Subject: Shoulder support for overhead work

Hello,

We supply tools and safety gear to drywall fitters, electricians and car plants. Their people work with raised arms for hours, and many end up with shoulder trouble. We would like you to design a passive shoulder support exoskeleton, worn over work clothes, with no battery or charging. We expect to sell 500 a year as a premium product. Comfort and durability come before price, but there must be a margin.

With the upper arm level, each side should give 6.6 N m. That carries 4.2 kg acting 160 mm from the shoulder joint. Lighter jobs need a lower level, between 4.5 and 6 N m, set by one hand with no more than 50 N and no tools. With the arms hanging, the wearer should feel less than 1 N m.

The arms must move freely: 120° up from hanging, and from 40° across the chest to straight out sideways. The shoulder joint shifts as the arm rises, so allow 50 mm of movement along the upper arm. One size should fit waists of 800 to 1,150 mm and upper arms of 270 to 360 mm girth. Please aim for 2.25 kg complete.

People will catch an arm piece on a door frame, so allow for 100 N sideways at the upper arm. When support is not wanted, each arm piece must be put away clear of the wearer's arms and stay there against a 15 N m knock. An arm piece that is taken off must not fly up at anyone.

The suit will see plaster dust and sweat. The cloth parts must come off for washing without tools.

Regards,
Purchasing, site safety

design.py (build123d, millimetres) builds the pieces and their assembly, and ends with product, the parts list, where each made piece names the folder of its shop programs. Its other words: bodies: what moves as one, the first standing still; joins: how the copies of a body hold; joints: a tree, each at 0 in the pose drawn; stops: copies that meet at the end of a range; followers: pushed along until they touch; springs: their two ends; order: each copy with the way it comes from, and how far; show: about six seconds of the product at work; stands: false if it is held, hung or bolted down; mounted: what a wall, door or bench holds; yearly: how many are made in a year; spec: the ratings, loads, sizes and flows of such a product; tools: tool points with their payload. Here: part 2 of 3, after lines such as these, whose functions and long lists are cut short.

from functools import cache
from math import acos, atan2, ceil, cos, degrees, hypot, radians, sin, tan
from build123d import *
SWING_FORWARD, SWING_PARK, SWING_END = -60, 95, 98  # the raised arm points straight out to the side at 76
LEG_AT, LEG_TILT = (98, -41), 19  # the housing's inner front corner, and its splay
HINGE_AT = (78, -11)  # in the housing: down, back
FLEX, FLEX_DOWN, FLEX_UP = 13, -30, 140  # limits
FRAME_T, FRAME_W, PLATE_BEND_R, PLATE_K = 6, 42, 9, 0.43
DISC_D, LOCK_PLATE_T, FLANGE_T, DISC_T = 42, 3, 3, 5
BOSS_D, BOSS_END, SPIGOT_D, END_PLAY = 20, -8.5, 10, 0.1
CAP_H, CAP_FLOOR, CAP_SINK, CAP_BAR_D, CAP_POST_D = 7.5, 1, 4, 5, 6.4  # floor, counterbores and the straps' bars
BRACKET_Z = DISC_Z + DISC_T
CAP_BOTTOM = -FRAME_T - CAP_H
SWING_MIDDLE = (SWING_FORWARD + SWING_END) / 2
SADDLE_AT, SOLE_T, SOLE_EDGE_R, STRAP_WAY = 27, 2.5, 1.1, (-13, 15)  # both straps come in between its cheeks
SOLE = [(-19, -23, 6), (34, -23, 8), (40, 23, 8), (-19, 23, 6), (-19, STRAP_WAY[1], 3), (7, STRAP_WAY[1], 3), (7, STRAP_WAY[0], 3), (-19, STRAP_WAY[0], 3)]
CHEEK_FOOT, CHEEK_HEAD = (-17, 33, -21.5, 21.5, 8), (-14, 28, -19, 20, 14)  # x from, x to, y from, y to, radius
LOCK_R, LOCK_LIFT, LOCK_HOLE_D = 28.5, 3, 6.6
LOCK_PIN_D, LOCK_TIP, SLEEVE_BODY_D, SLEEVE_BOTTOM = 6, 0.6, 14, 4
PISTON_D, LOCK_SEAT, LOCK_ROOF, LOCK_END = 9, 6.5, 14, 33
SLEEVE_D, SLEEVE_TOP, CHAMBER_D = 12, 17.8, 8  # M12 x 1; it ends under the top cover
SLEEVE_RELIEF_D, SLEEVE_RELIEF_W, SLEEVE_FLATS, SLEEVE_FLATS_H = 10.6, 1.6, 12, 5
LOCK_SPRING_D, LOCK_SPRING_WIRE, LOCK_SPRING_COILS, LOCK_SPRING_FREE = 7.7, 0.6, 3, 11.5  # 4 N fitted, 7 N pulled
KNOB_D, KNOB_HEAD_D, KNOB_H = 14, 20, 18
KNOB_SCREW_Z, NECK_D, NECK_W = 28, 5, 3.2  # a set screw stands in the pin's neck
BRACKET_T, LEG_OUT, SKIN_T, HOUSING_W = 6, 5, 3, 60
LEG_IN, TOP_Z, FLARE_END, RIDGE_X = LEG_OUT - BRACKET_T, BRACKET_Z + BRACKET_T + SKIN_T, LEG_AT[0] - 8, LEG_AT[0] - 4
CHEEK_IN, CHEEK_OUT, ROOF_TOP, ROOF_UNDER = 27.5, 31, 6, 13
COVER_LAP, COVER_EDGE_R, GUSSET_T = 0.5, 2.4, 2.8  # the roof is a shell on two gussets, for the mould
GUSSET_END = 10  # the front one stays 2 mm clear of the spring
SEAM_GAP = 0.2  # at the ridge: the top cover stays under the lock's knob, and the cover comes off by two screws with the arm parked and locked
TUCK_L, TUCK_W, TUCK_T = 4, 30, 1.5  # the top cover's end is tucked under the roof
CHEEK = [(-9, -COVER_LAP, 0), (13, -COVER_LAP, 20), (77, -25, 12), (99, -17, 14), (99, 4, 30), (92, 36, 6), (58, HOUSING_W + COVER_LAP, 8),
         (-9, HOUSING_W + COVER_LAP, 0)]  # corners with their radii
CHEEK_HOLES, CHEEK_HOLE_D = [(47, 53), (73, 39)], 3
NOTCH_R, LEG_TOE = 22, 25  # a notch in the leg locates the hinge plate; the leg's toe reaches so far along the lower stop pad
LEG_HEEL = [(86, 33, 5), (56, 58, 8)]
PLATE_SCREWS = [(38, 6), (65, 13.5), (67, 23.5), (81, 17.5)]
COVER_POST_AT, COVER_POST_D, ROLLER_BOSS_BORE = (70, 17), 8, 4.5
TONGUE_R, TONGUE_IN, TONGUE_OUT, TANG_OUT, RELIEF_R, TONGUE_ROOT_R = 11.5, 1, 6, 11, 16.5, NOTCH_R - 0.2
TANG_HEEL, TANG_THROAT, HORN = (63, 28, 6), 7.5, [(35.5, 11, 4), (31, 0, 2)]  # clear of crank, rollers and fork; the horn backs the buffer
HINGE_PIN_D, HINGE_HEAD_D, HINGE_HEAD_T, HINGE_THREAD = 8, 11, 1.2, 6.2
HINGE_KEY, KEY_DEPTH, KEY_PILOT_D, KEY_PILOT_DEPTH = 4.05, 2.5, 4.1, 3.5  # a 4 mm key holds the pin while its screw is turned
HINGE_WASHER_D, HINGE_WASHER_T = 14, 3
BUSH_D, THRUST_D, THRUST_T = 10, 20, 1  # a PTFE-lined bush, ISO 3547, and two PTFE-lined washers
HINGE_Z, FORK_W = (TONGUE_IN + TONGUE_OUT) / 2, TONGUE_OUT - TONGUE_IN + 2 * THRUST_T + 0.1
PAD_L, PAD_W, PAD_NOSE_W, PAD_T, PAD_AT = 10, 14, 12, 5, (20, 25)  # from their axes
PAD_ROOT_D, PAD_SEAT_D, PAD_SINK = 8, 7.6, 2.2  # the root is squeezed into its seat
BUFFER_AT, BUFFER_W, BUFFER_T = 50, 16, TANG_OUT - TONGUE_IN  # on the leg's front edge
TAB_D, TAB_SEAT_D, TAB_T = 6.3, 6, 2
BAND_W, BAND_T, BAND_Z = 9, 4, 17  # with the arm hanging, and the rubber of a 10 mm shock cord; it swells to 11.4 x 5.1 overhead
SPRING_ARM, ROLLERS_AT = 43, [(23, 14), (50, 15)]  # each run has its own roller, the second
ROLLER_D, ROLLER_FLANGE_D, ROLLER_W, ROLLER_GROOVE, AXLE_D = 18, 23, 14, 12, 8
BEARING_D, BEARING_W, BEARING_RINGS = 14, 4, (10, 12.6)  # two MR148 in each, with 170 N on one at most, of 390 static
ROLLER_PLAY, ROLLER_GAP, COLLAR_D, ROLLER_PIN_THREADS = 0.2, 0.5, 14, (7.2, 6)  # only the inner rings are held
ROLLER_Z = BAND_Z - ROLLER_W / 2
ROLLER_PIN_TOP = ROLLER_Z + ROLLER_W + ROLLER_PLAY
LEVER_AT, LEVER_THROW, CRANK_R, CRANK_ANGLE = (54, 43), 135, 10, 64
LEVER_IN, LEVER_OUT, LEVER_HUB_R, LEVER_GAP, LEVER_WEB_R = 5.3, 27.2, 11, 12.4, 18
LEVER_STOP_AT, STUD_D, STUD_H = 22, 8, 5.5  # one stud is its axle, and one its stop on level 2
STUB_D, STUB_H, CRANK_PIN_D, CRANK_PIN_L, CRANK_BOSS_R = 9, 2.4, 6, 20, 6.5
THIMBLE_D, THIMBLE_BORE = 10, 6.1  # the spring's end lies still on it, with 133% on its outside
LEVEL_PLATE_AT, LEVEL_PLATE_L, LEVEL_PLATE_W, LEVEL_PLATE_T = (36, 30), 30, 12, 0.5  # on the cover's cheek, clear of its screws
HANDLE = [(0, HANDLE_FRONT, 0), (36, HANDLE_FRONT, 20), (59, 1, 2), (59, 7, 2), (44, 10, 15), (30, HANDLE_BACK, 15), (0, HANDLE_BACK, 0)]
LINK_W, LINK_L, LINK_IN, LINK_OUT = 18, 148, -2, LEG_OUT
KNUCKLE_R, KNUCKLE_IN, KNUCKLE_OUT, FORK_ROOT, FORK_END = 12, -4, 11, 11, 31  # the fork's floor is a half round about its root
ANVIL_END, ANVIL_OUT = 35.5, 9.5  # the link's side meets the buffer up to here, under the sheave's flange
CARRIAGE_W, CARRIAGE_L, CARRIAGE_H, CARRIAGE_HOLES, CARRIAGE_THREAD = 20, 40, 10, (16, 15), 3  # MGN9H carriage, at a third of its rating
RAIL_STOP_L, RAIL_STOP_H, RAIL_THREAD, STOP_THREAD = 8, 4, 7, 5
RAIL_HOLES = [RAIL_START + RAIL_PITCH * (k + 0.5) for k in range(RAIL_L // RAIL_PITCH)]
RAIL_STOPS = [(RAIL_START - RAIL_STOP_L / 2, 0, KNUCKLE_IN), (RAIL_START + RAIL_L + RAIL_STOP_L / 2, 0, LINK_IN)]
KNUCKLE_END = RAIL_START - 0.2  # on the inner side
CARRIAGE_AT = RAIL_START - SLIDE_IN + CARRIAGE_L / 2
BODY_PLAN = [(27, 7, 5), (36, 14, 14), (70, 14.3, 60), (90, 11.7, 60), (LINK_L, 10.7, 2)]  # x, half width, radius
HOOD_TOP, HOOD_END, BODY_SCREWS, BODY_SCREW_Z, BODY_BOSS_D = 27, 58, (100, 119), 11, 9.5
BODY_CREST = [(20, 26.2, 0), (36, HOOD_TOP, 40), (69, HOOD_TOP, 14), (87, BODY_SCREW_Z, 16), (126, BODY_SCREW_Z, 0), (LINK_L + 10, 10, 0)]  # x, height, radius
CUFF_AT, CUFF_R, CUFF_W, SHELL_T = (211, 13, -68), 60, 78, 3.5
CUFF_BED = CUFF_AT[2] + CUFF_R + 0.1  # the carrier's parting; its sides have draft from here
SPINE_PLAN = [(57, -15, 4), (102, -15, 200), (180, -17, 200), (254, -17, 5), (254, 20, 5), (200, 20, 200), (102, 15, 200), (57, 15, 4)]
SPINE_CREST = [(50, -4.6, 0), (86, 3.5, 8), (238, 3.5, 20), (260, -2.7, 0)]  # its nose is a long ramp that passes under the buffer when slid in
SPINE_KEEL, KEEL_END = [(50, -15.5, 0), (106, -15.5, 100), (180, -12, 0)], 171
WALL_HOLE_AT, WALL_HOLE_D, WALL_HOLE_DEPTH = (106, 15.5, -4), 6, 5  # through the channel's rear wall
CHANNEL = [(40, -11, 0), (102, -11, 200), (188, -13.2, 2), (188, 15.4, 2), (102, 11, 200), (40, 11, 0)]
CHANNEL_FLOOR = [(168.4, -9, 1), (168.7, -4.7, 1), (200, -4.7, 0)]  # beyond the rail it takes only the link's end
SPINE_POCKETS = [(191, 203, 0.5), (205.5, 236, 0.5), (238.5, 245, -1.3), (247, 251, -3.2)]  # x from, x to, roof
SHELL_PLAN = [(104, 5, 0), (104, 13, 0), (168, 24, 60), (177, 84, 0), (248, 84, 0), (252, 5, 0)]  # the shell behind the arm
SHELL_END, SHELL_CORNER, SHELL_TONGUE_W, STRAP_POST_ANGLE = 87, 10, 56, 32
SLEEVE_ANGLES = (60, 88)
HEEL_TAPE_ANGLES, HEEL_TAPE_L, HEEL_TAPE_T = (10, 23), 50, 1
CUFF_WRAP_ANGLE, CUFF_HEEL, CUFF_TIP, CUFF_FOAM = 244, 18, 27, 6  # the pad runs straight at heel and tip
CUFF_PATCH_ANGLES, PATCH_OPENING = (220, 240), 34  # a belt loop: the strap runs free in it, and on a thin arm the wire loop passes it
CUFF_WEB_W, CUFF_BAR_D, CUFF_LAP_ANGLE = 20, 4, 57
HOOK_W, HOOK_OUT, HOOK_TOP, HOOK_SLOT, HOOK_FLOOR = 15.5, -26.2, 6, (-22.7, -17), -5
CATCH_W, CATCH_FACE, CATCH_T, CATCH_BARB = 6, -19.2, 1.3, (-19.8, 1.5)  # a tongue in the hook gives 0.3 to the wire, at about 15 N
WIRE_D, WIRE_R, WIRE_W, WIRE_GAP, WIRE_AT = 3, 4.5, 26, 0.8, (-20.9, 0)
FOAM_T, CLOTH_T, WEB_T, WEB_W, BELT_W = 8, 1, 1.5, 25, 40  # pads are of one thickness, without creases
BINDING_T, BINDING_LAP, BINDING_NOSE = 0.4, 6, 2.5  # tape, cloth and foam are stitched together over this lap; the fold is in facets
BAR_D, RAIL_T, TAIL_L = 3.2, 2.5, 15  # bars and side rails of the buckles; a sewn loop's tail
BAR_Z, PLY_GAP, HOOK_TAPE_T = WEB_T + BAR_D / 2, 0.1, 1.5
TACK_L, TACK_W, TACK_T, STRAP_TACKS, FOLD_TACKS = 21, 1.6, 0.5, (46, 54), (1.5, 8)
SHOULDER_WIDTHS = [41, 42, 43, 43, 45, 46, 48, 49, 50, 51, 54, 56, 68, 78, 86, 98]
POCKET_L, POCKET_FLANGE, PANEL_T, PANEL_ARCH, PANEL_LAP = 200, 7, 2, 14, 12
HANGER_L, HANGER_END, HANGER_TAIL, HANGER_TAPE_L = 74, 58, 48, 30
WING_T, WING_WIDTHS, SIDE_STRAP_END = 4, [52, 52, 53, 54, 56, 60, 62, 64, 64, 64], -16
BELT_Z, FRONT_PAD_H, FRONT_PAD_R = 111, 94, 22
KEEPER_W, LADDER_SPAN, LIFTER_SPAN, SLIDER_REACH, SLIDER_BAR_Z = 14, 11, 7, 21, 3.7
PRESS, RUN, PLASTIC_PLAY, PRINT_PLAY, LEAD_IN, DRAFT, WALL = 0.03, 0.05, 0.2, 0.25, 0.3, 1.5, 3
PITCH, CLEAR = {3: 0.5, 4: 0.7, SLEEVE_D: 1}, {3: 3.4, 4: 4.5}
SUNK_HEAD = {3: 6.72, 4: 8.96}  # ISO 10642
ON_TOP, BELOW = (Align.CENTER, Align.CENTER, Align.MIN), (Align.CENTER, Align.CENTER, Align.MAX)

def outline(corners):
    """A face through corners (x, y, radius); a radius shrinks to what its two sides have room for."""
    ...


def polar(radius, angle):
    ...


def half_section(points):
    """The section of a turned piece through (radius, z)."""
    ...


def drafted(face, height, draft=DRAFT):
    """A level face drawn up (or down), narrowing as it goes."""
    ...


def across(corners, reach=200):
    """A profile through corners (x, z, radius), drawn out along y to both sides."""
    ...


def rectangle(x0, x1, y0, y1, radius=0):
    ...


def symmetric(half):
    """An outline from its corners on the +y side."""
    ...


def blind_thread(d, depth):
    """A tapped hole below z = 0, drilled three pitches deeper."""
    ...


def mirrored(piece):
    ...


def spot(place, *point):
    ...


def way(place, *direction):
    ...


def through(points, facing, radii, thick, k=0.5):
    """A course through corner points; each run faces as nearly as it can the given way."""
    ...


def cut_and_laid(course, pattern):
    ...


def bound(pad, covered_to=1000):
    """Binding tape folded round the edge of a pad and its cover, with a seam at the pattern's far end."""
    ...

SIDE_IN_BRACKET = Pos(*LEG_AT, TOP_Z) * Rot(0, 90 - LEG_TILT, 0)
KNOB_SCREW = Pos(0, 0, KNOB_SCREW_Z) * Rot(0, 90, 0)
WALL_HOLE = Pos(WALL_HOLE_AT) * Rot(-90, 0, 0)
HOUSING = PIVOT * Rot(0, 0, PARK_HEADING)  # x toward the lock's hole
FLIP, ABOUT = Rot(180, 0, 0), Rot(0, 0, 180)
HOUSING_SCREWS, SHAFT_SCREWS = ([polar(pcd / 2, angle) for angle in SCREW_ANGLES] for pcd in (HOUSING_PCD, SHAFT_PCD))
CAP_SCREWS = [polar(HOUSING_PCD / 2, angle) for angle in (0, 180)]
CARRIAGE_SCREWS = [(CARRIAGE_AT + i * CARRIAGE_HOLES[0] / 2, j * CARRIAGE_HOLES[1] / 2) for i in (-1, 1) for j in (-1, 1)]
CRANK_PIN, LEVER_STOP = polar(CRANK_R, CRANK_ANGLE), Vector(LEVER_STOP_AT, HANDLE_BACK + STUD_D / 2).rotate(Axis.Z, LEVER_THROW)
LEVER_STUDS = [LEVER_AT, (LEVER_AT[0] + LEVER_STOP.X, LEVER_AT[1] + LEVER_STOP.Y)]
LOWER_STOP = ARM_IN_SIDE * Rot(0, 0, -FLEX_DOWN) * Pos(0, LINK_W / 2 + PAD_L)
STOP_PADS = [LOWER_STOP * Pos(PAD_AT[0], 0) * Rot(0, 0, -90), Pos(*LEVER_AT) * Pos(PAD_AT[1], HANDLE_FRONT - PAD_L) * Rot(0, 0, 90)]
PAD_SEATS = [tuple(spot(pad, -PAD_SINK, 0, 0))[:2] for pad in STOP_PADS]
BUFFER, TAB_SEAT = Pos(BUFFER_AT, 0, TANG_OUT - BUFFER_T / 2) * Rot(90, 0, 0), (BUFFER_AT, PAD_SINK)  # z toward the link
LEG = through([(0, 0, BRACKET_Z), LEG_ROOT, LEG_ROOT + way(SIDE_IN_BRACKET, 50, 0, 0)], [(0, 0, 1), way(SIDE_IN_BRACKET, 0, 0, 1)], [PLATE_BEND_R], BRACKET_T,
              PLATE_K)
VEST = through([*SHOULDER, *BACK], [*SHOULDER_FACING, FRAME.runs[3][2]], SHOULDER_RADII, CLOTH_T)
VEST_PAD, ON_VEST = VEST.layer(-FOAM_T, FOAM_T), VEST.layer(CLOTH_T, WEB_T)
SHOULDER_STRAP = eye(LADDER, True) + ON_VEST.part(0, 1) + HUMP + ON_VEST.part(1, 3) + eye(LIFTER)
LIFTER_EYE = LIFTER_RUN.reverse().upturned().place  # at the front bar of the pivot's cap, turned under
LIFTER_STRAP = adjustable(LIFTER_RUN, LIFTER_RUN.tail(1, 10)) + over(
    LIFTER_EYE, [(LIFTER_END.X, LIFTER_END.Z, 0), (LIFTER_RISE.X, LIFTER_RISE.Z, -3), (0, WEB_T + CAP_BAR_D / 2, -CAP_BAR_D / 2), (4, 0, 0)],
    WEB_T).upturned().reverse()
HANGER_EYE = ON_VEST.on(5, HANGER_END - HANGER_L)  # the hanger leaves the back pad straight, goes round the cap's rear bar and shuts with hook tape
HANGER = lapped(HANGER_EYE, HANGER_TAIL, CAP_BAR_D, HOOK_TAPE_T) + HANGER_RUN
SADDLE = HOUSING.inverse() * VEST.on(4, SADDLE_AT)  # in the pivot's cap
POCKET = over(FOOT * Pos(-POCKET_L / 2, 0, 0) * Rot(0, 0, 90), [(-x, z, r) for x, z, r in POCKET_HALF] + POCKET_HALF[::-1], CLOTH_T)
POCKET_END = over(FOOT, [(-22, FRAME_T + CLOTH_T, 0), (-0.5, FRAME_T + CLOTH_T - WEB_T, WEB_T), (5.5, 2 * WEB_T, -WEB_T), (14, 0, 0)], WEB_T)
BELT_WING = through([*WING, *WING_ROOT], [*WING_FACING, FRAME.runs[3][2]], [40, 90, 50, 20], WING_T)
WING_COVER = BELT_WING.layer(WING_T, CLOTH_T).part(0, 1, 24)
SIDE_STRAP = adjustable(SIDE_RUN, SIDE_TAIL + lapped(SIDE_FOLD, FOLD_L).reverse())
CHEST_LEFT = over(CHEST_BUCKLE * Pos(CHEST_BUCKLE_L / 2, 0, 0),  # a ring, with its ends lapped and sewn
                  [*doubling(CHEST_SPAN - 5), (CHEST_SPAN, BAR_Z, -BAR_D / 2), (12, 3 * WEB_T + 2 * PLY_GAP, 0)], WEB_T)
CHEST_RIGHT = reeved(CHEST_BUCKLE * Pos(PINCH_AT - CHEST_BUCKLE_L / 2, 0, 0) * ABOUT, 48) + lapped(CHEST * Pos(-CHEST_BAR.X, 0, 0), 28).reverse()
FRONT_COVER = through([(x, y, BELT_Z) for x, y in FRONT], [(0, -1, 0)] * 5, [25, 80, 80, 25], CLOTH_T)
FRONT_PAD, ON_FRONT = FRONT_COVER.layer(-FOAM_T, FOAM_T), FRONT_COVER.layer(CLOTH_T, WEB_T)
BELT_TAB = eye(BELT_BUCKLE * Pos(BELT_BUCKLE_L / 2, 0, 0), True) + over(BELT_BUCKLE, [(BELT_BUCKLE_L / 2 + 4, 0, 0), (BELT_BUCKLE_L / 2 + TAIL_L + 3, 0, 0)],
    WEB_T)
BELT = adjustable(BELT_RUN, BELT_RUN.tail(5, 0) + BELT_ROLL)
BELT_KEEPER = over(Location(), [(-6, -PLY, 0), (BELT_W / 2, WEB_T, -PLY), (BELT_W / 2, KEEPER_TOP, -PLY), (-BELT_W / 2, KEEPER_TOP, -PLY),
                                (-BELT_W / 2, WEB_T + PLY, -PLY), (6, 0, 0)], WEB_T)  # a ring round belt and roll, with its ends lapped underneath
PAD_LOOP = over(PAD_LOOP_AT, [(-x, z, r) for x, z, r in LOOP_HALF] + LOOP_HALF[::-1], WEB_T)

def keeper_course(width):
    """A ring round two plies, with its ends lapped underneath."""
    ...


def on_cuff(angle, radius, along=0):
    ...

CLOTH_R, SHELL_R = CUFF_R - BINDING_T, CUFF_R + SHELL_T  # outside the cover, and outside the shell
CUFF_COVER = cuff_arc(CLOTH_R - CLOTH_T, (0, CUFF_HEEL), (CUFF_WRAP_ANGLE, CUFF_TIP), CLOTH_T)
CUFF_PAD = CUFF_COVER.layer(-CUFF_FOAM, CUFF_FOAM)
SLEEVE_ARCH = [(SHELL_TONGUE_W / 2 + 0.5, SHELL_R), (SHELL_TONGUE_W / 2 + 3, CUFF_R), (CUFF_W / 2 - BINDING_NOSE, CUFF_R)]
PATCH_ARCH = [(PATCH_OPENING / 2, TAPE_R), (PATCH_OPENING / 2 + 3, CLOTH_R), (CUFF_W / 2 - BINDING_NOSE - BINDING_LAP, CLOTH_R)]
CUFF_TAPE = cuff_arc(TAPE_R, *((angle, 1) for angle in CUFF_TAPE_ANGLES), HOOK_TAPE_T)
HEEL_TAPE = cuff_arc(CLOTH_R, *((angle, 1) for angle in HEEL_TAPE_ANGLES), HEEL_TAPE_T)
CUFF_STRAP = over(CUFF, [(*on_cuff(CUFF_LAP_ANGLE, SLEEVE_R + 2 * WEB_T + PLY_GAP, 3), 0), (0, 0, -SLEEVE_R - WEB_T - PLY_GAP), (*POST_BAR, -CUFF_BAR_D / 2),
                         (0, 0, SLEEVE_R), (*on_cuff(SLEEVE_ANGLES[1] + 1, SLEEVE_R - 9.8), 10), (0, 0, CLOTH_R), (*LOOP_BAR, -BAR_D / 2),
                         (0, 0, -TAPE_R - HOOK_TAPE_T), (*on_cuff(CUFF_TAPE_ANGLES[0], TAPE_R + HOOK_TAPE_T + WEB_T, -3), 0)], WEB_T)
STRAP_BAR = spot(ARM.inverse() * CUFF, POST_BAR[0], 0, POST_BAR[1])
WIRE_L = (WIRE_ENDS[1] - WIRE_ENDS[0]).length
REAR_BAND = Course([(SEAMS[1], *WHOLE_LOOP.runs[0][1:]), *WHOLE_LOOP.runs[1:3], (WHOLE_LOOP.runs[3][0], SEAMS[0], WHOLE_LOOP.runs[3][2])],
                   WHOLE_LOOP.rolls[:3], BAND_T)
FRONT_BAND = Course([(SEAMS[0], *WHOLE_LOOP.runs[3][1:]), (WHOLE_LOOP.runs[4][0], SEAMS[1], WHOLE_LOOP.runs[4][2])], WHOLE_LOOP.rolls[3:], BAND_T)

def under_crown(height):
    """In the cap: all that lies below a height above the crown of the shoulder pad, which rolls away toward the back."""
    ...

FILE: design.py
@cache
def make_pivot_cap_left():
    lifter_bar, hanger_bar = (HOUSING.inverse() * eye_at * Pos(0, 0, WEB_T + CAP_BAR_D / 2) for eye_at in (LIFTER_EYE, HANGER_EYE))
    reach, seat = (WEB_W + CAP_POST_D) / 2 + 1.5, CLOTH_T + BINDING_T
    with BuildPart() as sole:
        extrude(SADDLE * outline(SOLE), 12, both=True)
        add(under_crown(seat + SOLE_T), mode=Mode.INTERSECT)
        add(under_crown(seat), mode=Mode.SUBTRACT)
        rim = [face for face in sole.faces() if abs(face.normal_at().dot(way(SADDLE, 0, 0, 1))) < 0.1]
        fillet([edge for edge in sole.edges() if sum(edge in face.edges() for face in rim) == 1], SOLE_EDGE_R)
    with BuildPart() as cheeks:  # they flare from the frame down to the sole
        head = Plane((0, 0, CAP_BOTTOM + 1), (way(SADDLE, 1, 0, 0).X, way(SADDLE, 1, 0, 0).Y, 0))
        loft([SADDLE * Pos(0, 0, -2) * rectangle(*CHEEK_FOOT), head * rectangle(*CHEEK_HEAD)])
        extrude(SADDLE * rectangle(-40, 60, *STRAP_WAY), 30, both=True, mode=Mode.SUBTRACT)
        for side in (-1, 1):  # the posts of the hanger's bar stand out behind the cap
            end, root = (spot(hanger_bar, x, side * reach, 0) for x in (0, -26))
            with BuildSketch(Plane.XY.offset(-FRAME_T)):
                SlotCenterPoint(tuple((end + root) / 2)[:2], tuple(end)[:2], CAP_POST_D)
            extrude(amount=-4 * CAP_H)
        add(under_crown(seat + SOLE_T / 2), mode=Mode.SUBTRACT)
    with BuildPart() as cap:
        with Locations((0, 0, CAP_BOTTOM)):
            Cylinder(DISC_D / 2, CAP_H, align=ON_TOP)
        fillet(cap.edges().sort_by(Axis.Z)[0], 0.8)
        add([cheeks.part, sole.part])
        with Locations(lifter_bar, hanger_bar):
            Cylinder(CAP_BAR_D / 2, 2 * reach, rotation=(90, 0, 0))
        with Locations((0, 0, CAP_BOTTOM + CAP_FLOOR)):
            Cylinder(BOSS_D / 2 + 2 * PRINT_PLAY, CAP_H, align=ON_TOP, mode=Mode.SUBTRACT)
        with Locations([(p.X, p.Y, -FRAME_T) for p in HOUSING_SCREWS]):  # room for the tips of the housing's screws
            Cylinder(2, 1, align=BELOW, mode=Mode.SUBTRACT)
        with Locations([Pos(p.X, p.Y, CAP_BOTTOM - 3 * CAP_H) * FLIP for p in CAP_SCREWS]):  # screw and key come through the sole
            CounterBoreHole(CLEAR[3] / 2, 3.05, 3 * CAP_H + CAP_SINK, 4 * CAP_H)
    return cap.part


def make_pivot_cap_right():
    return mirrored(make_pivot_cap_left())


# ---- Parking lock
def make_lock_sleeve(finished=True):
    body, thread, bore, eye_r = SLEEVE_BODY_D / 2, SLEEVE_D / 2, PISTON_D / 2, LOCK_PIN_D / 2
    low, step, top = SLEEVE_BOTTOM, LOCK_SEAT + LOCK_LIFT, SLEEVE_TOP
    with BuildPart() as sleeve:
        revolve(half_section([(bore, low + LEAD_IN), (bore + LEAD_IN, low), (body - 0.6, low), (body, low + 0.6), (body, BRACKET_Z), (thread, BRACKET_Z),
                              (thread, top - 0.6), (thread - 0.6, top), (eye_r, top), (eye_r, LOCK_ROOF), (CHAMBER_D / 2, LOCK_ROOF), (CHAMBER_D / 2, step),
                              (bore, step)]))
        if finished:  # the thread's relief, and flats for a spanner
            relief, end = SLEEVE_RELIEF_D / 2, BRACKET_Z + SLEEVE_RELIEF_W
            revolve(half_section([(relief, BRACKET_Z), (body, BRACKET_Z), (body, end), (relief, end)]), mode=Mode.SUBTRACT)
            with Locations([(0, side * SLEEVE_FLATS, low) for side in (-1, 1)]):
                Box(SLEEVE_BODY_D, SLEEVE_FLATS, SLEEVE_FLATS_H, align=ON_TOP, mode=Mode.SUBTRACT)
    return sleeve.part


def make_lock_pin(neck=True):
    r, piston = (LOCK_PIN_D - RUN) / 2, (PISTON_D - RUN) / 2
    with BuildPart() as pin:
        revolve(half_section([(0, LOCK_TIP), (r - 0.3, LOCK_TIP), (r, LOCK_TIP + 0.3), (r, SLEEVE_BOTTOM), (piston, SLEEVE_BOTTOM), (piston, LOCK_SEAT),
                              (r, LOCK_SEAT), (r, LOCK_END - 0.5), (r - 0.5, LOCK_END), (0, LOCK_END)]))
        if neck:
            low, high = KNOB_SCREW_Z - NECK_W / 2, KNOB_SCREW_Z + NECK_W / 2
            revolve(half_section([(NECK_D / 2, low), (piston, low), (piston, high), (NECK_D / 2, high)]), mode=Mode.SUBTRACT)
    return pin.part


def make_lock_spring():
    with BuildPart() as spring:
        Cylinder(LOCK_SPRING_D / 2, LOCK_ROOF - LOCK_SEAT, align=ON_TOP)
        Hole(LOCK_SPRING_D / 2 - LOCK_SPRING_WIRE)
    return spring.part


def make_lock_knob():
    r, head, top, bore = KNOB_D / 2, KNOB_HEAD_D / 2, TOP_Z + KNOB_H, LOCK_PIN_D / 2
    with BuildPart() as knob:
        revolve(half_section([(bore + LEAD_IN, TOP_Z), (r - 0.3, TOP_Z), (r, TOP_Z + 0.3), (r, top - 5), (head, top - 1.6), (head, top - 0.6),
                              (head - 0.6, top), (0, top), (0, LOCK_END), (bore, LOCK_END), (bore, TOP_Z + LEAD_IN)]))
        with Locations(KNOB_SCREW):
            Cylinder(3 / 2, head, align=ON_TOP, mode=Mode.SUBTRACT)  # M3
    return knob.part


# ---- Shoulder housing
def top_plan(grow=0):
    """The top of the bracket from above: round about the pivot, and flaring to the housing."""
    r, corners = DISC_D / 2 + 1 + grow, [Vector(FLARE_END, LEG_AT[1] - grow), Vector(FLARE_END, LEG_AT[1] + HOUSING_W + grow)]
    front, back = (polar(r, degrees(atan2(c.Y, c.X) + hand * acos(r / c.length))) for c, hand in zip(corners, (-1, 1)))
    corners[1:1] = [Vector(RIDGE_X, c.Y) for c in corners]
    return Face(Wire([*Wire.make_polygon([front, *corners, back], close=False).edges(), Edge.make_three_point_arc(back, (-r, 0), front)]))


def bracket_holes():
    """Each hole's mouth, diameter and countersink, and how it is finished."""
    side = LEG.place.inverse() * SIDE_IN_BRACKET
    screws = [Pos(0, 0, BRACKET_T) * Pos(p.rotate(Axis.Z, SWING_PARK - SWING_MIDDLE)) for p in SHAFT_SCREWS]
    screws += [side * Pos(*p, LEG_IN) * FLIP for p in PLATE_SCREWS + LEVER_STUDS + ROLLERS_AT]
    return [(FLIP, SPIGOT_D, SPIGOT_D + 2 * LEAD_IN, "ream"), (Pos(LOCK_R, 0) * FLIP, SLEEVE_D, SLEEVE_D + 0.2, "tap"),
            *((place, CLEAR[4], SUNK_HEAD[4], None) for place in screws)]


@cache
def make_bracket_left():
    def flat(x, y):
        return tuple(LEG.flat(1, spot(SIDE_IN_BRACKET, x, y, LEG_IN)))[:2]

    root, toe = (tuple(spot(LOWER_STOP, along, 0, 0))[:2] for along in (0, LEG_TOE))
    leg = [(*flat(x, y), r) for x, y, r in ((root[0], 0, 0), (*root, 0), (*toe, 1.5), *LEG_HEEL, (19, HOUSING_W, 10))]
    with BuildSketch() as pattern:
        add(top_plan())
        add(outline([(RIDGE_X, LEG_AT[1], 0), *leg, (RIDGE_X, LEG_AT[1] + HOUSING_W, 0)]))
        with Locations(flat(*HINGE_AT)):
            Circle(NOTCH_R, mode=Mode.SUBTRACT)
    with BuildPart() as bracket:
        add(LEG.drape(pattern.sketch))
        for place, d, mouth, _ in bracket_holes():
            with Locations(place):
                CounterSinkHole(d / 2, mouth / 2, BRACKET_T + 1, 90)
    bracket.part.blank = (LEG, pattern.sketch)
    return bracket.part


def make_bracket_right():
    return mirrored(make_bracket_left())


BRACKET_CROWN, BRACKET_HEEL = (tuple(spot(SIDE_IN_BRACKET, down, 0, LEG_OUT + 0.2))[::2]
                               for down in ((SKIN_T + (LEG_OUT + 0.2) * sin(radians(LEG_TILT))) / cos(radians(LEG_TILT)), 60))
COVER_TOP = SIDE_IN_BRACKET.inverse() * Pos(0, 0, TOP_Z)  # the cover's top face over the pivot, in the housing
RIDGE, EAVE = spot(COVER_TOP, RIDGE_X, 0, 0), Vector(ROOF_TOP, -LEG_AT[1], CHEEK_OUT)


def cover_tuck(play=0):
    """The top cover's end that lies under the roof, with z = 0 on the top cover's face."""
    middle, half = LEG_AT[1] + HOUSING_W / 2, TUCK_W / 2 + play
    return drafted(Pos(0, 0, -SKIN_T) * rectangle(RIDGE_X - 2, RIDGE_X + TUCK_L + play, middle - half, middle + half, 1), TUCK_T + play, 1.5)


@cache
def make_top_cover_left():
    with BuildPart() as cover:
        extrude(top_plan(COVER_LAP), SKIN_T, dir=(0, 0, -1))
        fillet([edge for edge in cover.faces().sort_by(Axis.Z)[-1].edges() if edge.center().X < RIDGE_X - 0.1], COVER_EDGE_R)
        split(bisect_by=Plane.YZ.offset(RIDGE_X - SEAM_GAP), keep=Keep.BOTTOM)
        add(cover_tuck())
        CounterSinkHole(CLEAR[3] / 2, SUNK_HEAD[3] / 2, counter_sink_angle=90)
        with Locations((LOCK_R, 0)):
            Hole(LOCK_HOLE_D / 2)
    return cover.part


def make_top_cover_right():
    return mirrored(make_top_cover_left())


def cover_room():
    """All that lies behind the ridge, under the roof and inside the cheek, with the seats of the top cover's end and the lever's stub."""
    ridge = spot(COVER_TOP, RIDGE_X, 0, -SKIN_T)
    seat = Solid.make_cylinder(STUB_D / 2 + PLASTIC_PLAY, STUB_H + 1, Plane((*LEVER_AT, CHEEK_IN - 1)))
    room = across([(-60, -60, 0), (-60, RIDGE.Z, 0), (RIDGE.X, RIDGE.Z, 0), (ridge.X, ridge.Z, 0), (ROOF_TOP + SKIN_T, CHEEK_IN, 1.5), (200, CHEEK_IN, 0),
                   (200, -60, 0)])
    return room + seat + COVER_TOP * cover_tuck(PLASTIC_PLAY)


@cache
def make_cover_left():
    roof, ridge = Plane(RIDGE, z_dir=(EAVE - RIDGE).cross(Vector(0, 1, 0))), Plane(RIDGE, z_dir=way(COVER_TOP, 1, 0, 0))
    with BuildPart() as outside:
        extrude(Pos(0, 0, -20) * outline(CHEEK), CHEEK_OUT + 20)
        split(bisect_by=roof, keep=Keep.BOTTOM)
        show = [outside.faces().filter_by(lambda f: f.normal_at().dot(n) > 0.9999)[0] for n in (roof.z_dir, Vector(0, 0, 1))]
        fillet({edge for face in show for edge in face.edges() if edge.center().Z > -19}, COVER_EDGE_R)
        split(bisect_by=ridge)
    knee = spot(COVER_TOP, LEG_AT[0] - 2, 0, -SKIN_T)
    with BuildPart() as gussets:
        for y, end in ((0.2, GUSSET_END), (HOUSING_W - 0.2 - GUSSET_T, ROOF_UNDER)):
            add(drafted(Pos(0, 0, CHEEK_IN) * rectangle(-10, end, y, y + GUSSET_T), -CHEEK_IN + knee.Z, 1))
        add(cover_room(), mode=Mode.INTERSECT)
        add(SIDE_IN_BRACKET.inverse() * across([(0, BRACKET_Z + BRACKET_T, 0), (*BRACKET_CROWN, PLATE_BEND_R + BRACKET_T), (*BRACKET_HEEL, 0), (0, -60, 0)]),
            mode=Mode.SUBTRACT)
    with BuildPart() as cover:
        add(outside.part)
        add(cover_room(), mode=Mode.SUBTRACT)
        add(gussets.part)
        for at, d, foot in ((COVER_POST_AT, COVER_POST_D, TANG_OUT), *((at, BEARING_RINGS[0], ROLLER_PIN_TOP) for at in ROLLERS_AT)):
            add(drafted(Face(Wire.make_circle(d / 2, Plane((*at, CHEEK_IN)))), foot - CHEEK_IN, 1))
        for at, d, foot in ((COVER_POST_AT, CLEAR[3] + 0.4, TANG_OUT), (ROLLERS_AT[1], ROLLER_BOSS_BORE, ROLLER_PIN_TOP)):
            add(drafted(Face(Wire.make_circle(d / 2, Plane((*at, foot)))), CHEEK_IN - foot, 0.6), mode=Mode.SUBTRACT)
        with Locations([(*at, CHEEK_OUT) for at in (COVER_POST_AT, ROLLERS_AT[0])]):
            CounterSinkHole(CLEAR[3] / 2, SUNK_HEAD[3] / 2, CHEEK_OUT - ROLLER_PIN_TOP, 90)
        with Locations([(*at, CHEEK_OUT) for at in CHEEK_HOLES]):
            Hole(CHEEK_HOLE_D / 2, CHEEK_OUT - CHEEK_IN)
    return cover.part


def make_cover_right():
    return mirrored(make_cover_left())


def make_level_plate():
    with BuildPart() as plate:
        with BuildSketch():
            RectangleRounded(LEVEL_PLATE_W, LEVEL_PLATE_L, 1)
        extrude(amount=LEVEL_PLATE_T)
    return plate.part


def make_roller_pin():
    r, collar, ring, step = AXLE_D / 2 - 0.005, COLLAR_D / 2, BEARING_RINGS[0] / 2, ROLLER_Z - ROLLER_GAP  # 8 g6, as the outer rings turn
    with BuildPart() as pin:
        revolve(half_section([(0, LEG_OUT), (collar, LEG_OUT), (collar, step - 0.5), (collar - 0.5, step), (ring, step), (ring, ROLLER_Z), (r, ROLLER_Z),
                              (r, ROLLER_PIN_TOP - 0.4), (r - 0.4, ROLLER_PIN_TOP), (0, ROLLER_PIN_TOP)]))
        for end, d, depth in zip((Pos(0, 0, LEG_OUT) * FLIP, Pos(0, 0, ROLLER_PIN_TOP)), (4, 3), ROLLER_PIN_THREADS):
            add(end * blind_thread(d, depth), mode=Mode.SUBTRACT)
    return pin.part


def make_lever_stud():
    with BuildPart() as stud:
        Cylinder(STUD_D / 2, STUD_H, align=ON_TOP)
        chamfer(stud.edges().sort_by(Axis.Z)[-1], 0.4)
        Hole(4 / 2)  # M4
    return stud.part


def make_roller(grooved=True):
    rim, seat, land, flange = ROLLER_FLANGE_D / 2, BEARING_D / 2 - PRESS, BEARING_RINGS[1] / 2, (ROLLER_W - ROLLER_GROOVE) / 2
    half = [(land, BEARING_W), (seat, BEARING_W), (seat, LEAD_IN), (seat + LEAD_IN, 0), (rim, 0)]
    with BuildPart() as roller:
        revolve(half_section([*half, *((r, ROLLER_W - z) for r, z in half[::-1])]))
        if grooved:
            revolve(half_section([(ROLLER_D / 2, flange), (rim, flange), (rim, ROLLER_W - flange), (ROLLER_D / 2, ROLLER_W - flange)]), mode=Mode.SUBTRACT)
    return roller.part


def make_thimble():
    with BuildPart() as thimble:
        Cylinder(THIMBLE_D / 2, ROLLER_GROOVE, align=ON_TOP)
        with Locations((0, 0, ROLLER_GROOVE)):
            CounterSinkHole(THIMBLE_BORE / 2, THIMBLE_BORE / 2 + LEAD_IN, counter_sink_angle=90)
    return thimble.part


@cache
def make_level_lever_left():
    gap_in, gap_out = BAND_Z - LEVER_GAP / 2, BAND_Z + LEVER_GAP / 2
    handle = Rot(0, 0, LEVER_THROW) * outline(HANDLE)
    with BuildPart() as lever:
        for low, high in ((LEVER_IN, gap_in), (gap_out, LEVER_OUT)):  # a cheek on each side of the spring
            with BuildSketch(Plane.XY.offset(low)):
                Circle(LEVER_HUB_R)
                with Locations(CRANK_PIN):
                    Circle(CRANK_BOSS_R)
                add(handle)
            extrude(amount=high - low)
        with BuildSketch(Plane.XY.offset(gap_in)):
            add(handle)
            Circle(LEVER_WEB_R, mode=Mode.SUBTRACT)
        extrude(amount=LEVER_GAP)
        with Locations((0, 0, gap_in)):
            Hole(STUD_D / 2 + PRINT_PLAY, gap_in - LEVER_IN)
        with Locations((0, 0, LEVER_OUT)):
            Cone(STUB_D / 2, STUB_D / 2 - 0.1, STUB_H, align=ON_TOP)
            with Locations(CRANK_PIN):  # the pin slips in, and lies between this hole's floor and the cover
                CounterSinkHole((CRANK_PIN_D + PRINT_PLAY) / 2, CRANK_PIN_D / 2 + 0.5, CRANK_PIN_L, 90)
    return lever.part


def make_level_lever_right():
    return mirrored(make_level_lever_left())


def make_spring_front_band():
    return cut_and_laid(FRONT_BAND, FRONT_BAND.strip(BAND_W))


def make_spring_rear_band():
    return cut_and_laid(REAR_BAND, REAR_BAND.strip(BAND_W))


# ---- Flexion hinge and arm
def hinge_plate_outline():
    """The tongue, a face behind each stop pad, and the tang that lies on the bracket's leg, with a horn round the inner roller's pin."""
    def corner(pad, x, y, radius):
        return (*tuple(spot(pad, x, y, 0))[:2], radius)

    (lower, lever), edge, hinge = STOP_PADS, PAD_W / 2 + 1.5, Vector(HINGE_AT)
    throats = corner(lower, 0, TANG_THROAT - PAD_AT[0], 3.2), (HINGE_AT[0] - FORK_ROOT - 3, 0, 3.2)
    touches = [hinge + polar(TONGUE_R, degrees(atan2(to.Y, to.X) + hand * acos(TONGUE_R / to.length)))
               for to, hand in zip((Vector(x, y) - hinge for x, y, _ in throats), (-1, 1))]
    with BuildSketch() as shape:
        add(outline([(touches[0].X, touches[0].Y, 0), throats[0], corner(lower, 0, edge, 1), corner(lower, -PAD_L, edge, 3), corner(lever, 0, -edge, 3),
                     corner(lever, 0, edge, 3), TANG_HEEL, (*ROLLERS_AT[1], 0), *HORN, throats[1], (touches[1].X, touches[1].Y, 0)]))
        with Locations(HINGE_AT):
            Circle(TONGUE_R)
        with Locations(ROLLERS_AT[1]):
            Circle(COLLAR_D / 2 + ROLLER_GAP, mode=Mode.SUBTRACT)
    return shape.sketch


@cache
def make_hinge_plate_left():
    with BuildPart() as plate:
        extrude(Pos(0, 0, LEG_OUT) * hinge_plate_outline(), TANG_OUT - LEG_OUT)
        with BuildSketch(Plane.XY.offset(TONGUE_IN)):  # the tongue's root lies in the leg's notch
            add(hinge_plate_outline())
            with Locations(HINGE_AT):
                Circle(TONGUE_ROOT_R, mode=Mode.INTERSECT)
        extrude(amount=LEG_OUT - TONGUE_IN)
        for at, r, floor in ((HINGE_AT, RELIEF_R, TONGUE_OUT), (ROLLERS_AT[1], ROLLER_FLANGE_D / 2 + ROLLER_GAP, ROLLER_Z - ROLLER_GAP)):
            with Locations((*at, floor)):  # room for the fork's lug, and for the roller's flange
                Cylinder(r, TANG_OUT, align=ON_TOP, mode=Mode.SUBTRACT)
        with Locations((*HINGE_AT, TONGUE_OUT), Pos(*HINGE_AT, TONGUE_IN) * FLIP):
            CounterSinkHole(BUSH_D / 2, BUSH_D / 2 + LEAD_IN, counter_sink_angle=90)
        for points, d in ((PLATE_SCREWS, 4), ([COVER_POST_AT], 3)):  # M4 and M3
            with Locations(points):
                Hole(d / 2)
        for points, d, depth in ((PAD_SEATS, PAD_SEAT_D, PAD_T), ([TAB_SEAT], TAB_SEAT_D, TAB_T)):
            with Locations([(*at, LEG_OUT) for at in points]):
                Cylinder(d / 2, depth, align=ON_TOP, mode=Mode.SUBTRACT)
    return plate.part


def make_hinge_plate_right():
    return mirrored(make_hinge_plate_left())


def make_hinge_pin(socket=True):
    r, head, shoulder, end = HINGE_PIN_D / 2 - 0.005, HINGE_HEAD_D / 2, KNUCKLE_OUT - HINGE_HEAD_T, KNUCKLE_IN - RUN  # 8 g6
    pilot, floor = KEY_PILOT_D / 2, KNUCKLE_OUT - KEY_PILOT_DEPTH
    with BuildPart() as pin:
        revolve(half_section([(0, end), (r - LEAD_IN, end), (r, end + LEAD_IN), (r, shoulder), (head, shoulder), (head, KNUCKLE_OUT - LEAD_IN),
                              (head - LEAD_IN, KNUCKLE_OUT), (pilot, KNUCKLE_OUT), (pilot, floor), (0, floor - 0.6 * pilot)]))
        add(Pos(0, 0, end) * FLIP * blind_thread(4, HINGE_THREAD), mode=Mode.SUBTRACT)
        if socket:
            with BuildSketch(Plane.XY.offset(KNUCKLE_OUT)):
                RegularPolygon(HINGE_KEY / 2, 6, major_radius=False)
            extrude(amount=-KEY_DEPTH, mode=Mode.SUBTRACT)
    return pin.part


def make_hinge_washer():
    with BuildPart() as washer:
        Cylinder(HINGE_WASHER_D / 2, HINGE_WASHER_T, align=BELOW)
        chamfer(washer.edges().sort_by(Axis.Z)[-1], 1.5)
        CounterSinkHole(CLEAR[4] / 2, SUNK_HEAD[4] / 2, counter_sink_angle=90)
    return washer.part


def make_buffer():
    """A wedge whose face lies flat on the raised link, with a tab in its middle, so that it serves left and right."""
    lean, half = radians(180 - FLEX - FLEX_UP), BUFFER_W / 2
    height = (HINGE_AT[0] - BUFFER_AT) * tan(lean) - HINGE_AT[1] - LINK_W / 2 / cos(lean)
    with BuildPart() as buffer:
        with BuildSketch(Plane.XZ):
            add(outline([(-half, 0, 0.5), (half, 0, 0.5), (half, height - half * tan(lean), 1), (-half, height + half * tan(lean), 1)]))
        extrude(amount=BUFFER_T / 2, both=True)
        with Locations((0, 0, -PAD_SINK)):
            Cylinder(TAB_D / 2, TAB_T, rotation=(90, 0, 0))
    return buffer.part


def make_stop_pad():
    with BuildPart() as pad:
        with BuildSketch():
            add(symmetric([(0, PAD_W / 2, 0.8), (PAD_L, PAD_NOSE_W / 2, 2)]))
            with Locations((-PAD_SINK, 0)):
                Circle(PAD_ROOT_D / 2)
        extrude(amount=PAD_T)
    return pad.part


def link_outline():
    with BuildSketch() as shape:
        add(outline([(0, -LINK_W / 2, 0), (LINK_L, -LINK_W / 2, 2), (LINK_L, LINK_W / 2, 2), (0, LINK_W / 2, 0)]))
        Circle(KNUCKLE_R)
        fillet(shape.vertices().filter_by(lambda v: 1 < v.X < KNUCKLE_R and abs(v.Y) > 1), 3.2)
    return shape.sketch

def make_arm_link():
    beyond = (Align.MIN, Align.CENTER, Align.MIN)
    with BuildPart() as link:
        extrude(Pos(0, 0, KNUCKLE_IN) * link_outline(), KNUCKLE_OUT - KNUCKLE_IN)
        with Locations((FORK_END, 0, ANVIL_OUT), (ANVIL_END, 0, LINK_OUT), (KNUCKLE_END, 0, LINK_IN - KNUCKLE_OUT)):
            Box(LINK_L, 2 * LINK_W, KNUCKLE_OUT, align=beyond, mode=Mode.SUBTRACT)
        with BuildSketch(Plane.XZ):
            SlotCenterPoint((-KNUCKLE_R, HINGE_Z), (FORK_ROOT, HINGE_Z), FORK_W)
        extrude(amount=LINK_W, both=True, mode=Mode.SUBTRACT)
        with Locations((0, 0, KNUCKLE_OUT)):  # both lugs are reamed in line
            CounterBoreHole(HINGE_PIN_D / 2, HINGE_HEAD_D / 2 + 0.1, HINGE_HEAD_T)
        with Locations((0, 0, KNUCKLE_OUT - HINGE_HEAD_T)):
            CounterSinkHole(HINGE_PIN_D / 2, HINGE_PIN_D / 2 + LEAD_IN, 1, 90)
        with Locations(Pos(SPRING_ARM, 0, LINK_IN) * FLIP):
            CounterSinkHole(CLEAR[4] / 2, SUNK_HEAD[4] / 2 + 0.2, LINK_OUT - LINK_IN, 90)
        for at, depth in (*(((x, 0, LINK_IN), RAIL_THREAD) for x in RAIL_HOLES), *zip(RAIL_STOPS, (STOP_THREAD, RAIL_THREAD))):
            add(Pos(at) * FLIP * blind_thread(3, depth), mode=Mode.SUBTRACT)
        with Locations([(x, 0) for x in BODY_SCREWS]):
            Hole(4 / 2)  # M4
    return link.part


def under(crest, drop=0):
    """All that lies below a line (x, z, radius)."""
    return across([(crest[0][0], -40, 0), *((x, z - drop, r) for x, z, r in crest), (crest[-1][0], -40, 0)])


def crest_edges(body, level):
    """The edges between a drafted body's sides and its top (or bottom), away from its parting level."""
    def steep(face):
        return abs(face.normal_at().Z) < 0.1
    crown = [face for face in body.faces() if not steep(face) and abs(face.center().Z - level) > 0.5]
    return [edge for edge in body.edges() if sum(edge in face.edges() for face in crown) == 1]


def hood_room():
    """The room for sheave and spring under the hood, round a foot that holds the bearing's inner ring."""
    roof = ROLLER_Z + ROLLER_W + ROLLER_GAP
    foot = Solid.make_cylinder(BEARING_RINGS[0] / 2, 1, Plane((SPRING_ARM, 0, ROLLER_PIN_TOP)))
    return across([(-50, -40, 0), (HOOD_END + 2, -40, 0), (HOOD_END, roof, 1.5), (-50, roof, 0)]) - foot


@cache
def body_room():
    """The hollow in the arm body, round its two bosses."""
    wall = 2.5
    with BuildPart() as room:
        add(drafted(Pos(0, 0, LINK_OUT) * Face(symmetric(BODY_PLAN).outer_wire().offset_2d(-wall)), 24))
        add(under([(x - wall * (k in (2, 3)) / 2, z, r) for k, (x, z, r) in enumerate(BODY_CREST)], WALL), mode=Mode.INTERSECT)
        add(across([(0, 0, 0), (HOOD_END + 2.1, 0, 0), (HOOD_END + 2.9, 30, 0), (0, 30, 0)]), mode=Mode.SUBTRACT)
        with Locations([(x, 0, LINK_OUT) for x in BODY_SCREWS]):
            Cone(BODY_BOSS_D / 2, BODY_BOSS_D / 2 + 0.2, 6, align=ON_TOP, mode=Mode.SUBTRACT)
    return room.part


@cache
def make_arm_body():
    with BuildPart() as body:
        add(drafted(Pos(0, 0, LINK_OUT) * symmetric(BODY_PLAN), 24))
        add(under(BODY_CREST), mode=Mode.INTERSECT)
        fillet(crest_edges(body.part, LINK_OUT), 1.6)
        add([body_room(), hood_room()], mode=Mode.SUBTRACT)
        for places, z, d in ((BODY_SCREWS, BODY_SCREW_Z, 4), ([SPRING_ARM], HOOD_TOP, 3)):
            with Locations([(x, 0, z) for x in places]):
                CounterSinkHole(CLEAR[d] / 2, SUNK_HEAD[d] / 2, counter_sink_angle=90)
    return body.part


def make_rail_stop():
    with BuildPart() as stop:
        with BuildSketch():
            RectangleRounded(RAIL_STOP_L, LINK_W, 1)
            Circle(CLEAR[3] / 2, mode=Mode.SUBTRACT)
        extrude(amount=RAIL_STOP_H)
    return stop.part


def strap_window():
    """The opening in the shell under the strap's bar."""
    x, y, half = STRAP_BAR.X, STRAP_BAR.Y, CUFF_WEB_W / 2 + 2.6
    return drafted(Pos(0, 0, STRAP_BAR.Z - 12) * rectangle(x - half, x + half, y - 3.2, y + 3.2), 12, 4)


def catch_window(behind=0):
    """The opening in the hook's floor under the catch's barb."""
    x, half = CUFF_AT[0], CATCH_W / 2 + 0.8
    return drafted(Pos(0, 0, CUFF_BED) * rectangle(x - half, x + half, HOOK_SLOT[0] + 0.6, CATCH_FACE + behind), CATCH_BARB[1] - CUFF_BED, 1)


def carrier_room():
    """All that lies below the carrier's parting: the cuff pad's bed with the seat of its hook tape, and what is beyond the shell's tongue."""
    (x, y, z), flat = CUFF_AT, 22
    root, end = (z + CUFF_R * cos(radians(angle)) for angle in (SLEEVE_ANGLES[0], SHELL_END))
    half, wide = SHELL_TONGUE_W / 2, CUFF_W / 2 + 12
    side = [(wide, root + 18, 0), (half, root + 4, 6), (half - 1, end, SHELL_CORNER)]
    near, far = (y + on_cuff(angle, CUFF_R, along)[0] for angle, along in zip(HEEL_TAPE_ANGLES, (-1.5, 2)))
    with BuildPart() as seat:
        with Locations(Pos(CUFF_AT) * Rot(0, 90, 0)):
            Cylinder(CLOTH_R + HEEL_TAPE_T, HEEL_TAPE_L + 1)
        extrude(Pos(0, 0, z) * rectangle(x - wide, x + wide, near, far), 2 * CUFF_R, mode=Mode.INTERSECT)
    with BuildPart() as room:
        with BuildSketch(Plane.YZ):
            with Locations((y, z)):
                Circle(CUFF_R + 0.05)
            add(rectangle(-100, flat, -150, CUFF_BED))
        extrude(amount=320)
        add(across([(0, -150, 0), (0, side[0][1], 0), *((x - out, h, r) for out, h, r in side), *((x + out, h, r) for out, h, r in side[::-1]),
                    (320, side[0][1], 0), (320, -150, 0)], 150))
        add(seat.part)
    return room.part


def carrier_channel():
    """The room for carriage and rail."""
    floor = LINK_IN - CARRIAGE_H
    with BuildPart() as channel:
        add(drafted(Pos(0, 0, LINK_OUT) * outline(CHANNEL), floor - LINK_OUT, 1))
        add(under([(CARRIAGE_AT + CARRIAGE_L / 2, floor - 0.2, 0), *CHANNEL_FLOOR]), mode=Mode.SUBTRACT)
    return channel.part


def carrier_pockets():
    """The spine is cored from the pad's side, between ribs."""
    return [drafted(Pos(0, 0, CUFF_BED) * rectangle(start, end, *sides, 1.5), top - CUFF_BED) for start, end, top in SPINE_POCKETS
            for sides in ((-13.6, 0), (2.5, 16.2))]


@cache
def moulded_carrier():
    x, y, z = CUFF_AT
    bed = Pos(0, 0, CUFF_BED)
    with BuildPart() as spine:
        add(drafted(bed * outline(SPINE_PLAN), 14))
        add(under(SPINE_CREST), mode=Mode.INTERSECT)
        fillet(crest_edges(spine.part, CUFF_BED), 2)
    with BuildPart() as keel:
        add(drafted(bed * outline(SPINE_PLAN).split(Plane.YZ.offset(KEEL_END), Keep.BOTTOM), -10))
        add(under(SPINE_KEEL), mode=Mode.SUBTRACT)
        fillet(crest_edges(keel.part, CUFF_BED), 2)
    with BuildPart() as shell:
        with Locations(Pos(x - 30, y, z) * Rot(0, 90, 0)):
            Cylinder(CUFF_R + SHELL_T, 200)
        add(drafted(Pos(0, 0, z) * outline(SHELL_PLAN), CUFF_R + 5, 1), mode=Mode.INTERSECT)
        for side in (-1, 1):  # the posts of the strap's bar
            at = x + side * (CUFF_WEB_W / 2 + 3.2)
            add(drafted(Pos(0, 0, STRAP_BAR.Z - 12) * rectangle(at - 2.3, at + 2.3, STRAP_BAR.Y - 5, STRAP_BAR.Y + 5, 1.5), 15))
        add([carrier_room(), strap_window()], mode=Mode.SUBTRACT)
        with Locations(STRAP_BAR):
            Cylinder(CUFF_BAR_D / 2, CUFF_WEB_W + 6, rotation=(0, 90, 0))
    with BuildPart() as hook:
        add(drafted(bed * rectangle(x - HOOK_W / 2, x + HOOK_W / 2, HOOK_OUT, HOOK_SLOT[1] + 2, 2), HOOK_TOP - CUFF_BED))
        fillet(hook.faces().sort_by(Axis.Z)[-1].edges(), 1.2)
        seat, (outer, inner) = WIRE_AT[1] - WIRE_D / 2, HOOK_SLOT
        slot = [(outer + 0.3, seat, 1.5), (CATCH_FACE - 0.8, seat, 0), (CATCH_FACE - 0.6, HOOK_FLOOR, 0), (inner + 3, HOOK_FLOOR, 0), (inner + 3, HOOK_TOP + 1, 0),
                (outer, HOOK_TOP + 1, 0)]
        extrude(Plane.YZ.offset(x) * outline(slot), HOOK_W, both=True, mode=Mode.SUBTRACT)
        add(catch_window(), mode=Mode.SUBTRACT)
    with BuildPart() as catch:
        (barb, height), back = CATCH_BARB, CATCH_FACE + CATCH_T
        extrude(Plane.YZ.offset(x) * outline([(CATCH_FACE, CUFF_BED, 0), (back + 0.1, CUFF_BED, 0), (back - 0.2, HOOK_TOP, 0), (CATCH_FACE, HOOK_TOP, 0),
                                              (barb, height, 0), (CATCH_FACE - 0.2, height - 0.8, 0)]), CATCH_W, both=True)
        add(drafted(bed * rectangle(x - CATCH_W / 2, x + CATCH_W / 2, HOOK_OUT, 0), 20, 1), mode=Mode.INTERSECT)
    with BuildPart() as carrier:
        add([spine.part, keel.part, shell.part, hook.part, catch.part])
        add([carrier_channel(), *carrier_pockets()], mode=Mode.SUBTRACT)
        with Locations([Pos(*p, SPINE_KEEL[0][1]) * FLIP for p in CARRIAGE_SCREWS]):
            CounterSinkHole(CLEAR[3] / 2, SUNK_HEAD[3] / 2, 5, 90)
    return carrier.part


@cache
def make_carrier_left():
    with BuildPart() as carrier:
        add(moulded_carrier())
        with Locations(WALL_HOLE):
            Cylinder(WALL_HOLE_D / 2, WALL_HOLE_DEPTH, align=BELOW, mode=Mode.SUBTRACT)
    return carrier.part


def make_carrier_right():
    return mirrored(make_carrier_left())


# ---- Cuff
def cuff_pattern(course):
    half, tip = CUFF_W / 2 - BINDING_NOSE, course.middle()[-1].X
    return outline([(0, -half, 12), (tip, -half, CUFF_TIP - 1), (tip, half, CUFF_TIP - 1), (0, half, 12)])


@cache
def make_cuff_pad():
    return cut_and_laid(CUFF_PAD, cuff_pattern(CUFF_PAD))


def make_cuff_cover():
    return cut_and_laid(CUFF_COVER, cuff_pattern(CUFF_COVER))


def make_cuff_binding():
    return bound(make_cuff_pad())


def cuff_bridge(arch, angles, thick):
    """Cloth that arches across the cuff between two angles, and is sewn down at both ends."""
    with BuildSketch() as section:
        with BuildLine():
            Polyline(*[(-y, r) for y, r in arch[::-1]], *arch)
            offset(amount=thick, side=Side.LEFT, kind=Kind.INTERSECTION)
        make_face()
    with BuildPart() as bridge:
        revolve(Rot(0, -45, 0) * (Plane.YZ * section.sketch), Axis.Y, 90)
        Box(2 * arch[0][1] * sin(radians(angles[1] - angles[0]) / 2), 2 * CUFF_W, 4 * CUFF_R, mode=Mode.INTERSECT)
    return bridge.part


def make_cuff_sleeve():
    return cuff_bridge(SLEEVE_ARCH, SLEEVE_ANGLES, CLOTH_T)


def make_cuff_patch():
    return cuff_bridge(PATCH_ARCH, CUFF_PATCH_ANGLES, WEB_T)


def make_heel_tape():
    return cut_and_laid(HEEL_TAPE, HEEL_TAPE.strip(HEEL_TAPE_L))


def make_cuff_strap():
    return cut_and_laid(CUFF_STRAP, CUFF_STRAP.strip(CUFF_WEB_W))


def make_cuff_tape():
    return cut_and_laid(CUFF_TAPE, CUFF_TAPE.strip(CUFF_WEB_W))


def make_cuff_loop():
    x, y = WIRE_L / 2, WIRE_W / 2
    with BuildPart() as loop:
        with BuildLine() as path:
            FilletPolyline((x, WIRE_GAP / 2), (x, y), (-x, y), (-x, -y), (x, -y), (x, -WIRE_GAP / 2), radius=WIRE_R)
        with BuildSketch(Plane((x, WIRE_GAP / 2), z_dir=(0, 1, 0))):
            Circle(WIRE_D / 2)
        sweep(path=path.wire())
    return loop.part


# ---- Vest
@cache
def make_vest_pad_left():
    return cut_and_laid(VEST_PAD, VEST_PAD.strip(SHOULDER_WIDTHS, (18, 14)))


def make_vest_pad_right():
    return mirrored(make_vest_pad_left())


@cache
def make_vest_cover_left():
    return cut_and_laid(VEST, VEST.strip(SHOULDER_WIDTHS, (18, 14)))


def make_vest_cover_right():
    return mirrored(make_vest_cover_left())


@cache
def make_vest_binding_left():
    return bound(make_vest_pad_left())


def make_vest_binding_right():
    return mirrored(make_vest_binding_left())


# the panel's seams lie inside the binding, on the wearer's side of the back pads
PANEL_SEAM = [VEST_PAD.laid(p, -PANEL_T) for p in VEST_PAD.sides([width - 2 * (BINDING_LAP + 2) for width in SHOULDER_WIDTHS])[0][12:]]
PANEL_SEAM[-1] += (PANEL_SEAM[-2] - PANEL_SEAM[-1]).normalized() * 14
PANEL = through([(0, p.Y, p.Z) for p in PANEL_SEAM], [(0, 1, 0)] * 3, [30, 30], PANEL_T)
PANEL_BAND = PANEL.reverse().layer(PANEL_T, WEB_T).part(0, 0, (PANEL.runs[2][1] - PANEL.runs[2][0]).length - BELT_W)


def make_back_panel():
    half = [p.X + PANEL_LAP - BINDING_LAP - 2 for p in PANEL_SEAM]
    with BuildSketch() as pattern:
        add(PANEL.strip([2 * half[k] for k in (0, 1, 1, 2, 2, 3)]))
        with BuildLine():
            collar = ThreePointArc((0, -half[0]), (-PANEL_ARCH, 0), (0, half[0]))
            Line(collar @ 1, collar @ 0)
        make_face()
    return cut_and_laid(PANEL, pattern.sketch)


def make_panel_band():
    low, high = (p.X - BINDING_LAP - 2 for p in (PANEL_SEAM[3], PANEL_SEAM[3] + (PANEL_SEAM[2] - PANEL_SEAM[3]).normalized() * BELT_W))
    return cut_and_laid(PANEL_BAND, PANEL_BAND.strip([2 * low, 2 * high]))


def make_pocket():
    return cut_and_laid(POCKET, POCKET.strip(POCKET_L))


def make_pocket_end():
    return cut_and_laid(POCKET_END, POCKET_END.strip(BELT_W))


@cache
def make_belt_wing_left():
    return cut_and_laid(BELT_WING, BELT_WING.strip(WING_WIDTHS, (18, 8)))


def make_belt_wing_right():
    return mirrored(make_belt_wing_left())


@cache
def make_wing_cover_left():
    return cut_and_laid(WING_COVER, WING_COVER.strip(WING_WIDTHS[:4], (18, 2)))


def make_wing_cover_right():
    return mirrored(make_wing_cover_left())


@cache
def make_wing_binding_left():
    return bound(make_belt_wing_left(), WING_COVER.middle()[-1].X)


def make_wing_binding_right():
    return mirrored(make_wing_binding_left())


def front_pattern(course):
    length = course.middle()[-1].X
    with BuildSketch() as pattern:
        with Locations((length / 2, 0)):
            RectangleRounded(length, FRONT_PAD_H, FRONT_PAD_R)
    return pattern.sketch


@cache
def make_front_pad():
    return cut_and_laid(FRONT_PAD, front_pattern(FRONT_PAD))


def make_front_cover():
    return cut_and_laid(FRONT_COVER, front_pattern(FRONT_COVER))


def make_front_binding():
    return bound(make_front_pad())


def make_pad_loop():
    return cut_and_laid(PAD_LOOP, PAD_LOOP.strip(22))


@cache
def make_shoulder_strap_left():
    return cut_and_laid(SHOULDER_STRAP, SHOULDER_STRAP.strip(WEB_W))


def make_shoulder_strap_right():
    return mirrored(make_shoulder_strap_left())


@cache
def make_side_strap_left():
    return cut_and_laid(SIDE_STRAP, SIDE_STRAP.strip(WEB_W))


def make_side_strap_right():
    return mirrored(make_side_strap_left())


@cache
def make_hanger_strap_left():
    return cut_and_laid(HANGER, HANGER.strip(WEB_W))


def make_hanger_strap_right():
    return mirrored(make_hanger_strap_left())


def make_hanger_tape():
    with BuildPart() as tape:
        Box(HANGER_TAPE_L, WEB_W, HOOK_TAPE_T, align=(Align.MAX, Align.CENTER, Align.MIN))
    return tape.part


def make_bar_tack():
    with BuildPart() as tack:
        with BuildSketch():
            SlotOverall(TACK_L, TACK_W, rotation=90)
        extrude(amount=TACK_T)
    return tack.part


def make_lifter_strap():
    return cut_and_laid(LIFTER_STRAP, LIFTER_STRAP.strip(WEB_W))


def make_chest_strap_left():
    return cut_and_laid(CHEST_LEFT, CHEST_LEFT.strip(WEB_W))


def make_chest_strap_right():
    return cut_and_laid(CHEST_RIGHT, CHEST_RIGHT.strip(WEB_W))


def make_belt():
    return cut_and_laid(BELT, BELT.strip(BELT_W))


def make_belt_tab():
    return cut_and_laid(BELT_TAB, BELT_TAB.strip(BELT_W))


def make_keeper():
    return cut_and_laid(keeper_course(WEB_W + 2), keeper_course(WEB_W + 2).strip(KEEPER_W))


def make_belt_keeper():
    return cut_and_laid(BELT_KEEPER, BELT_KEEPER.strip(KEEPER_W))


# ---- Bought buckles: x along the webbing, standing on z = 0
def bars_and_rails(web, bars, start, end, height=7):
    """Two side rails with round bars (x, z) between them."""
    with BuildPart() as frame:
        for side in (-1, 1):
            extrude(Plane.XZ.offset(side * (web + 1 + RAIL_T) / 2) * outline([(start, 0, 2), (end, 0, 2), (end, height, 3), (start, height, 3)]), RAIL_T / 2,
                    both=True)
        with Locations([(x, 0, z) for x, z in bars]):
            Cylinder(BAR_D / 2, web + 3, rotation=(90, 0, 0))
    return frame.part
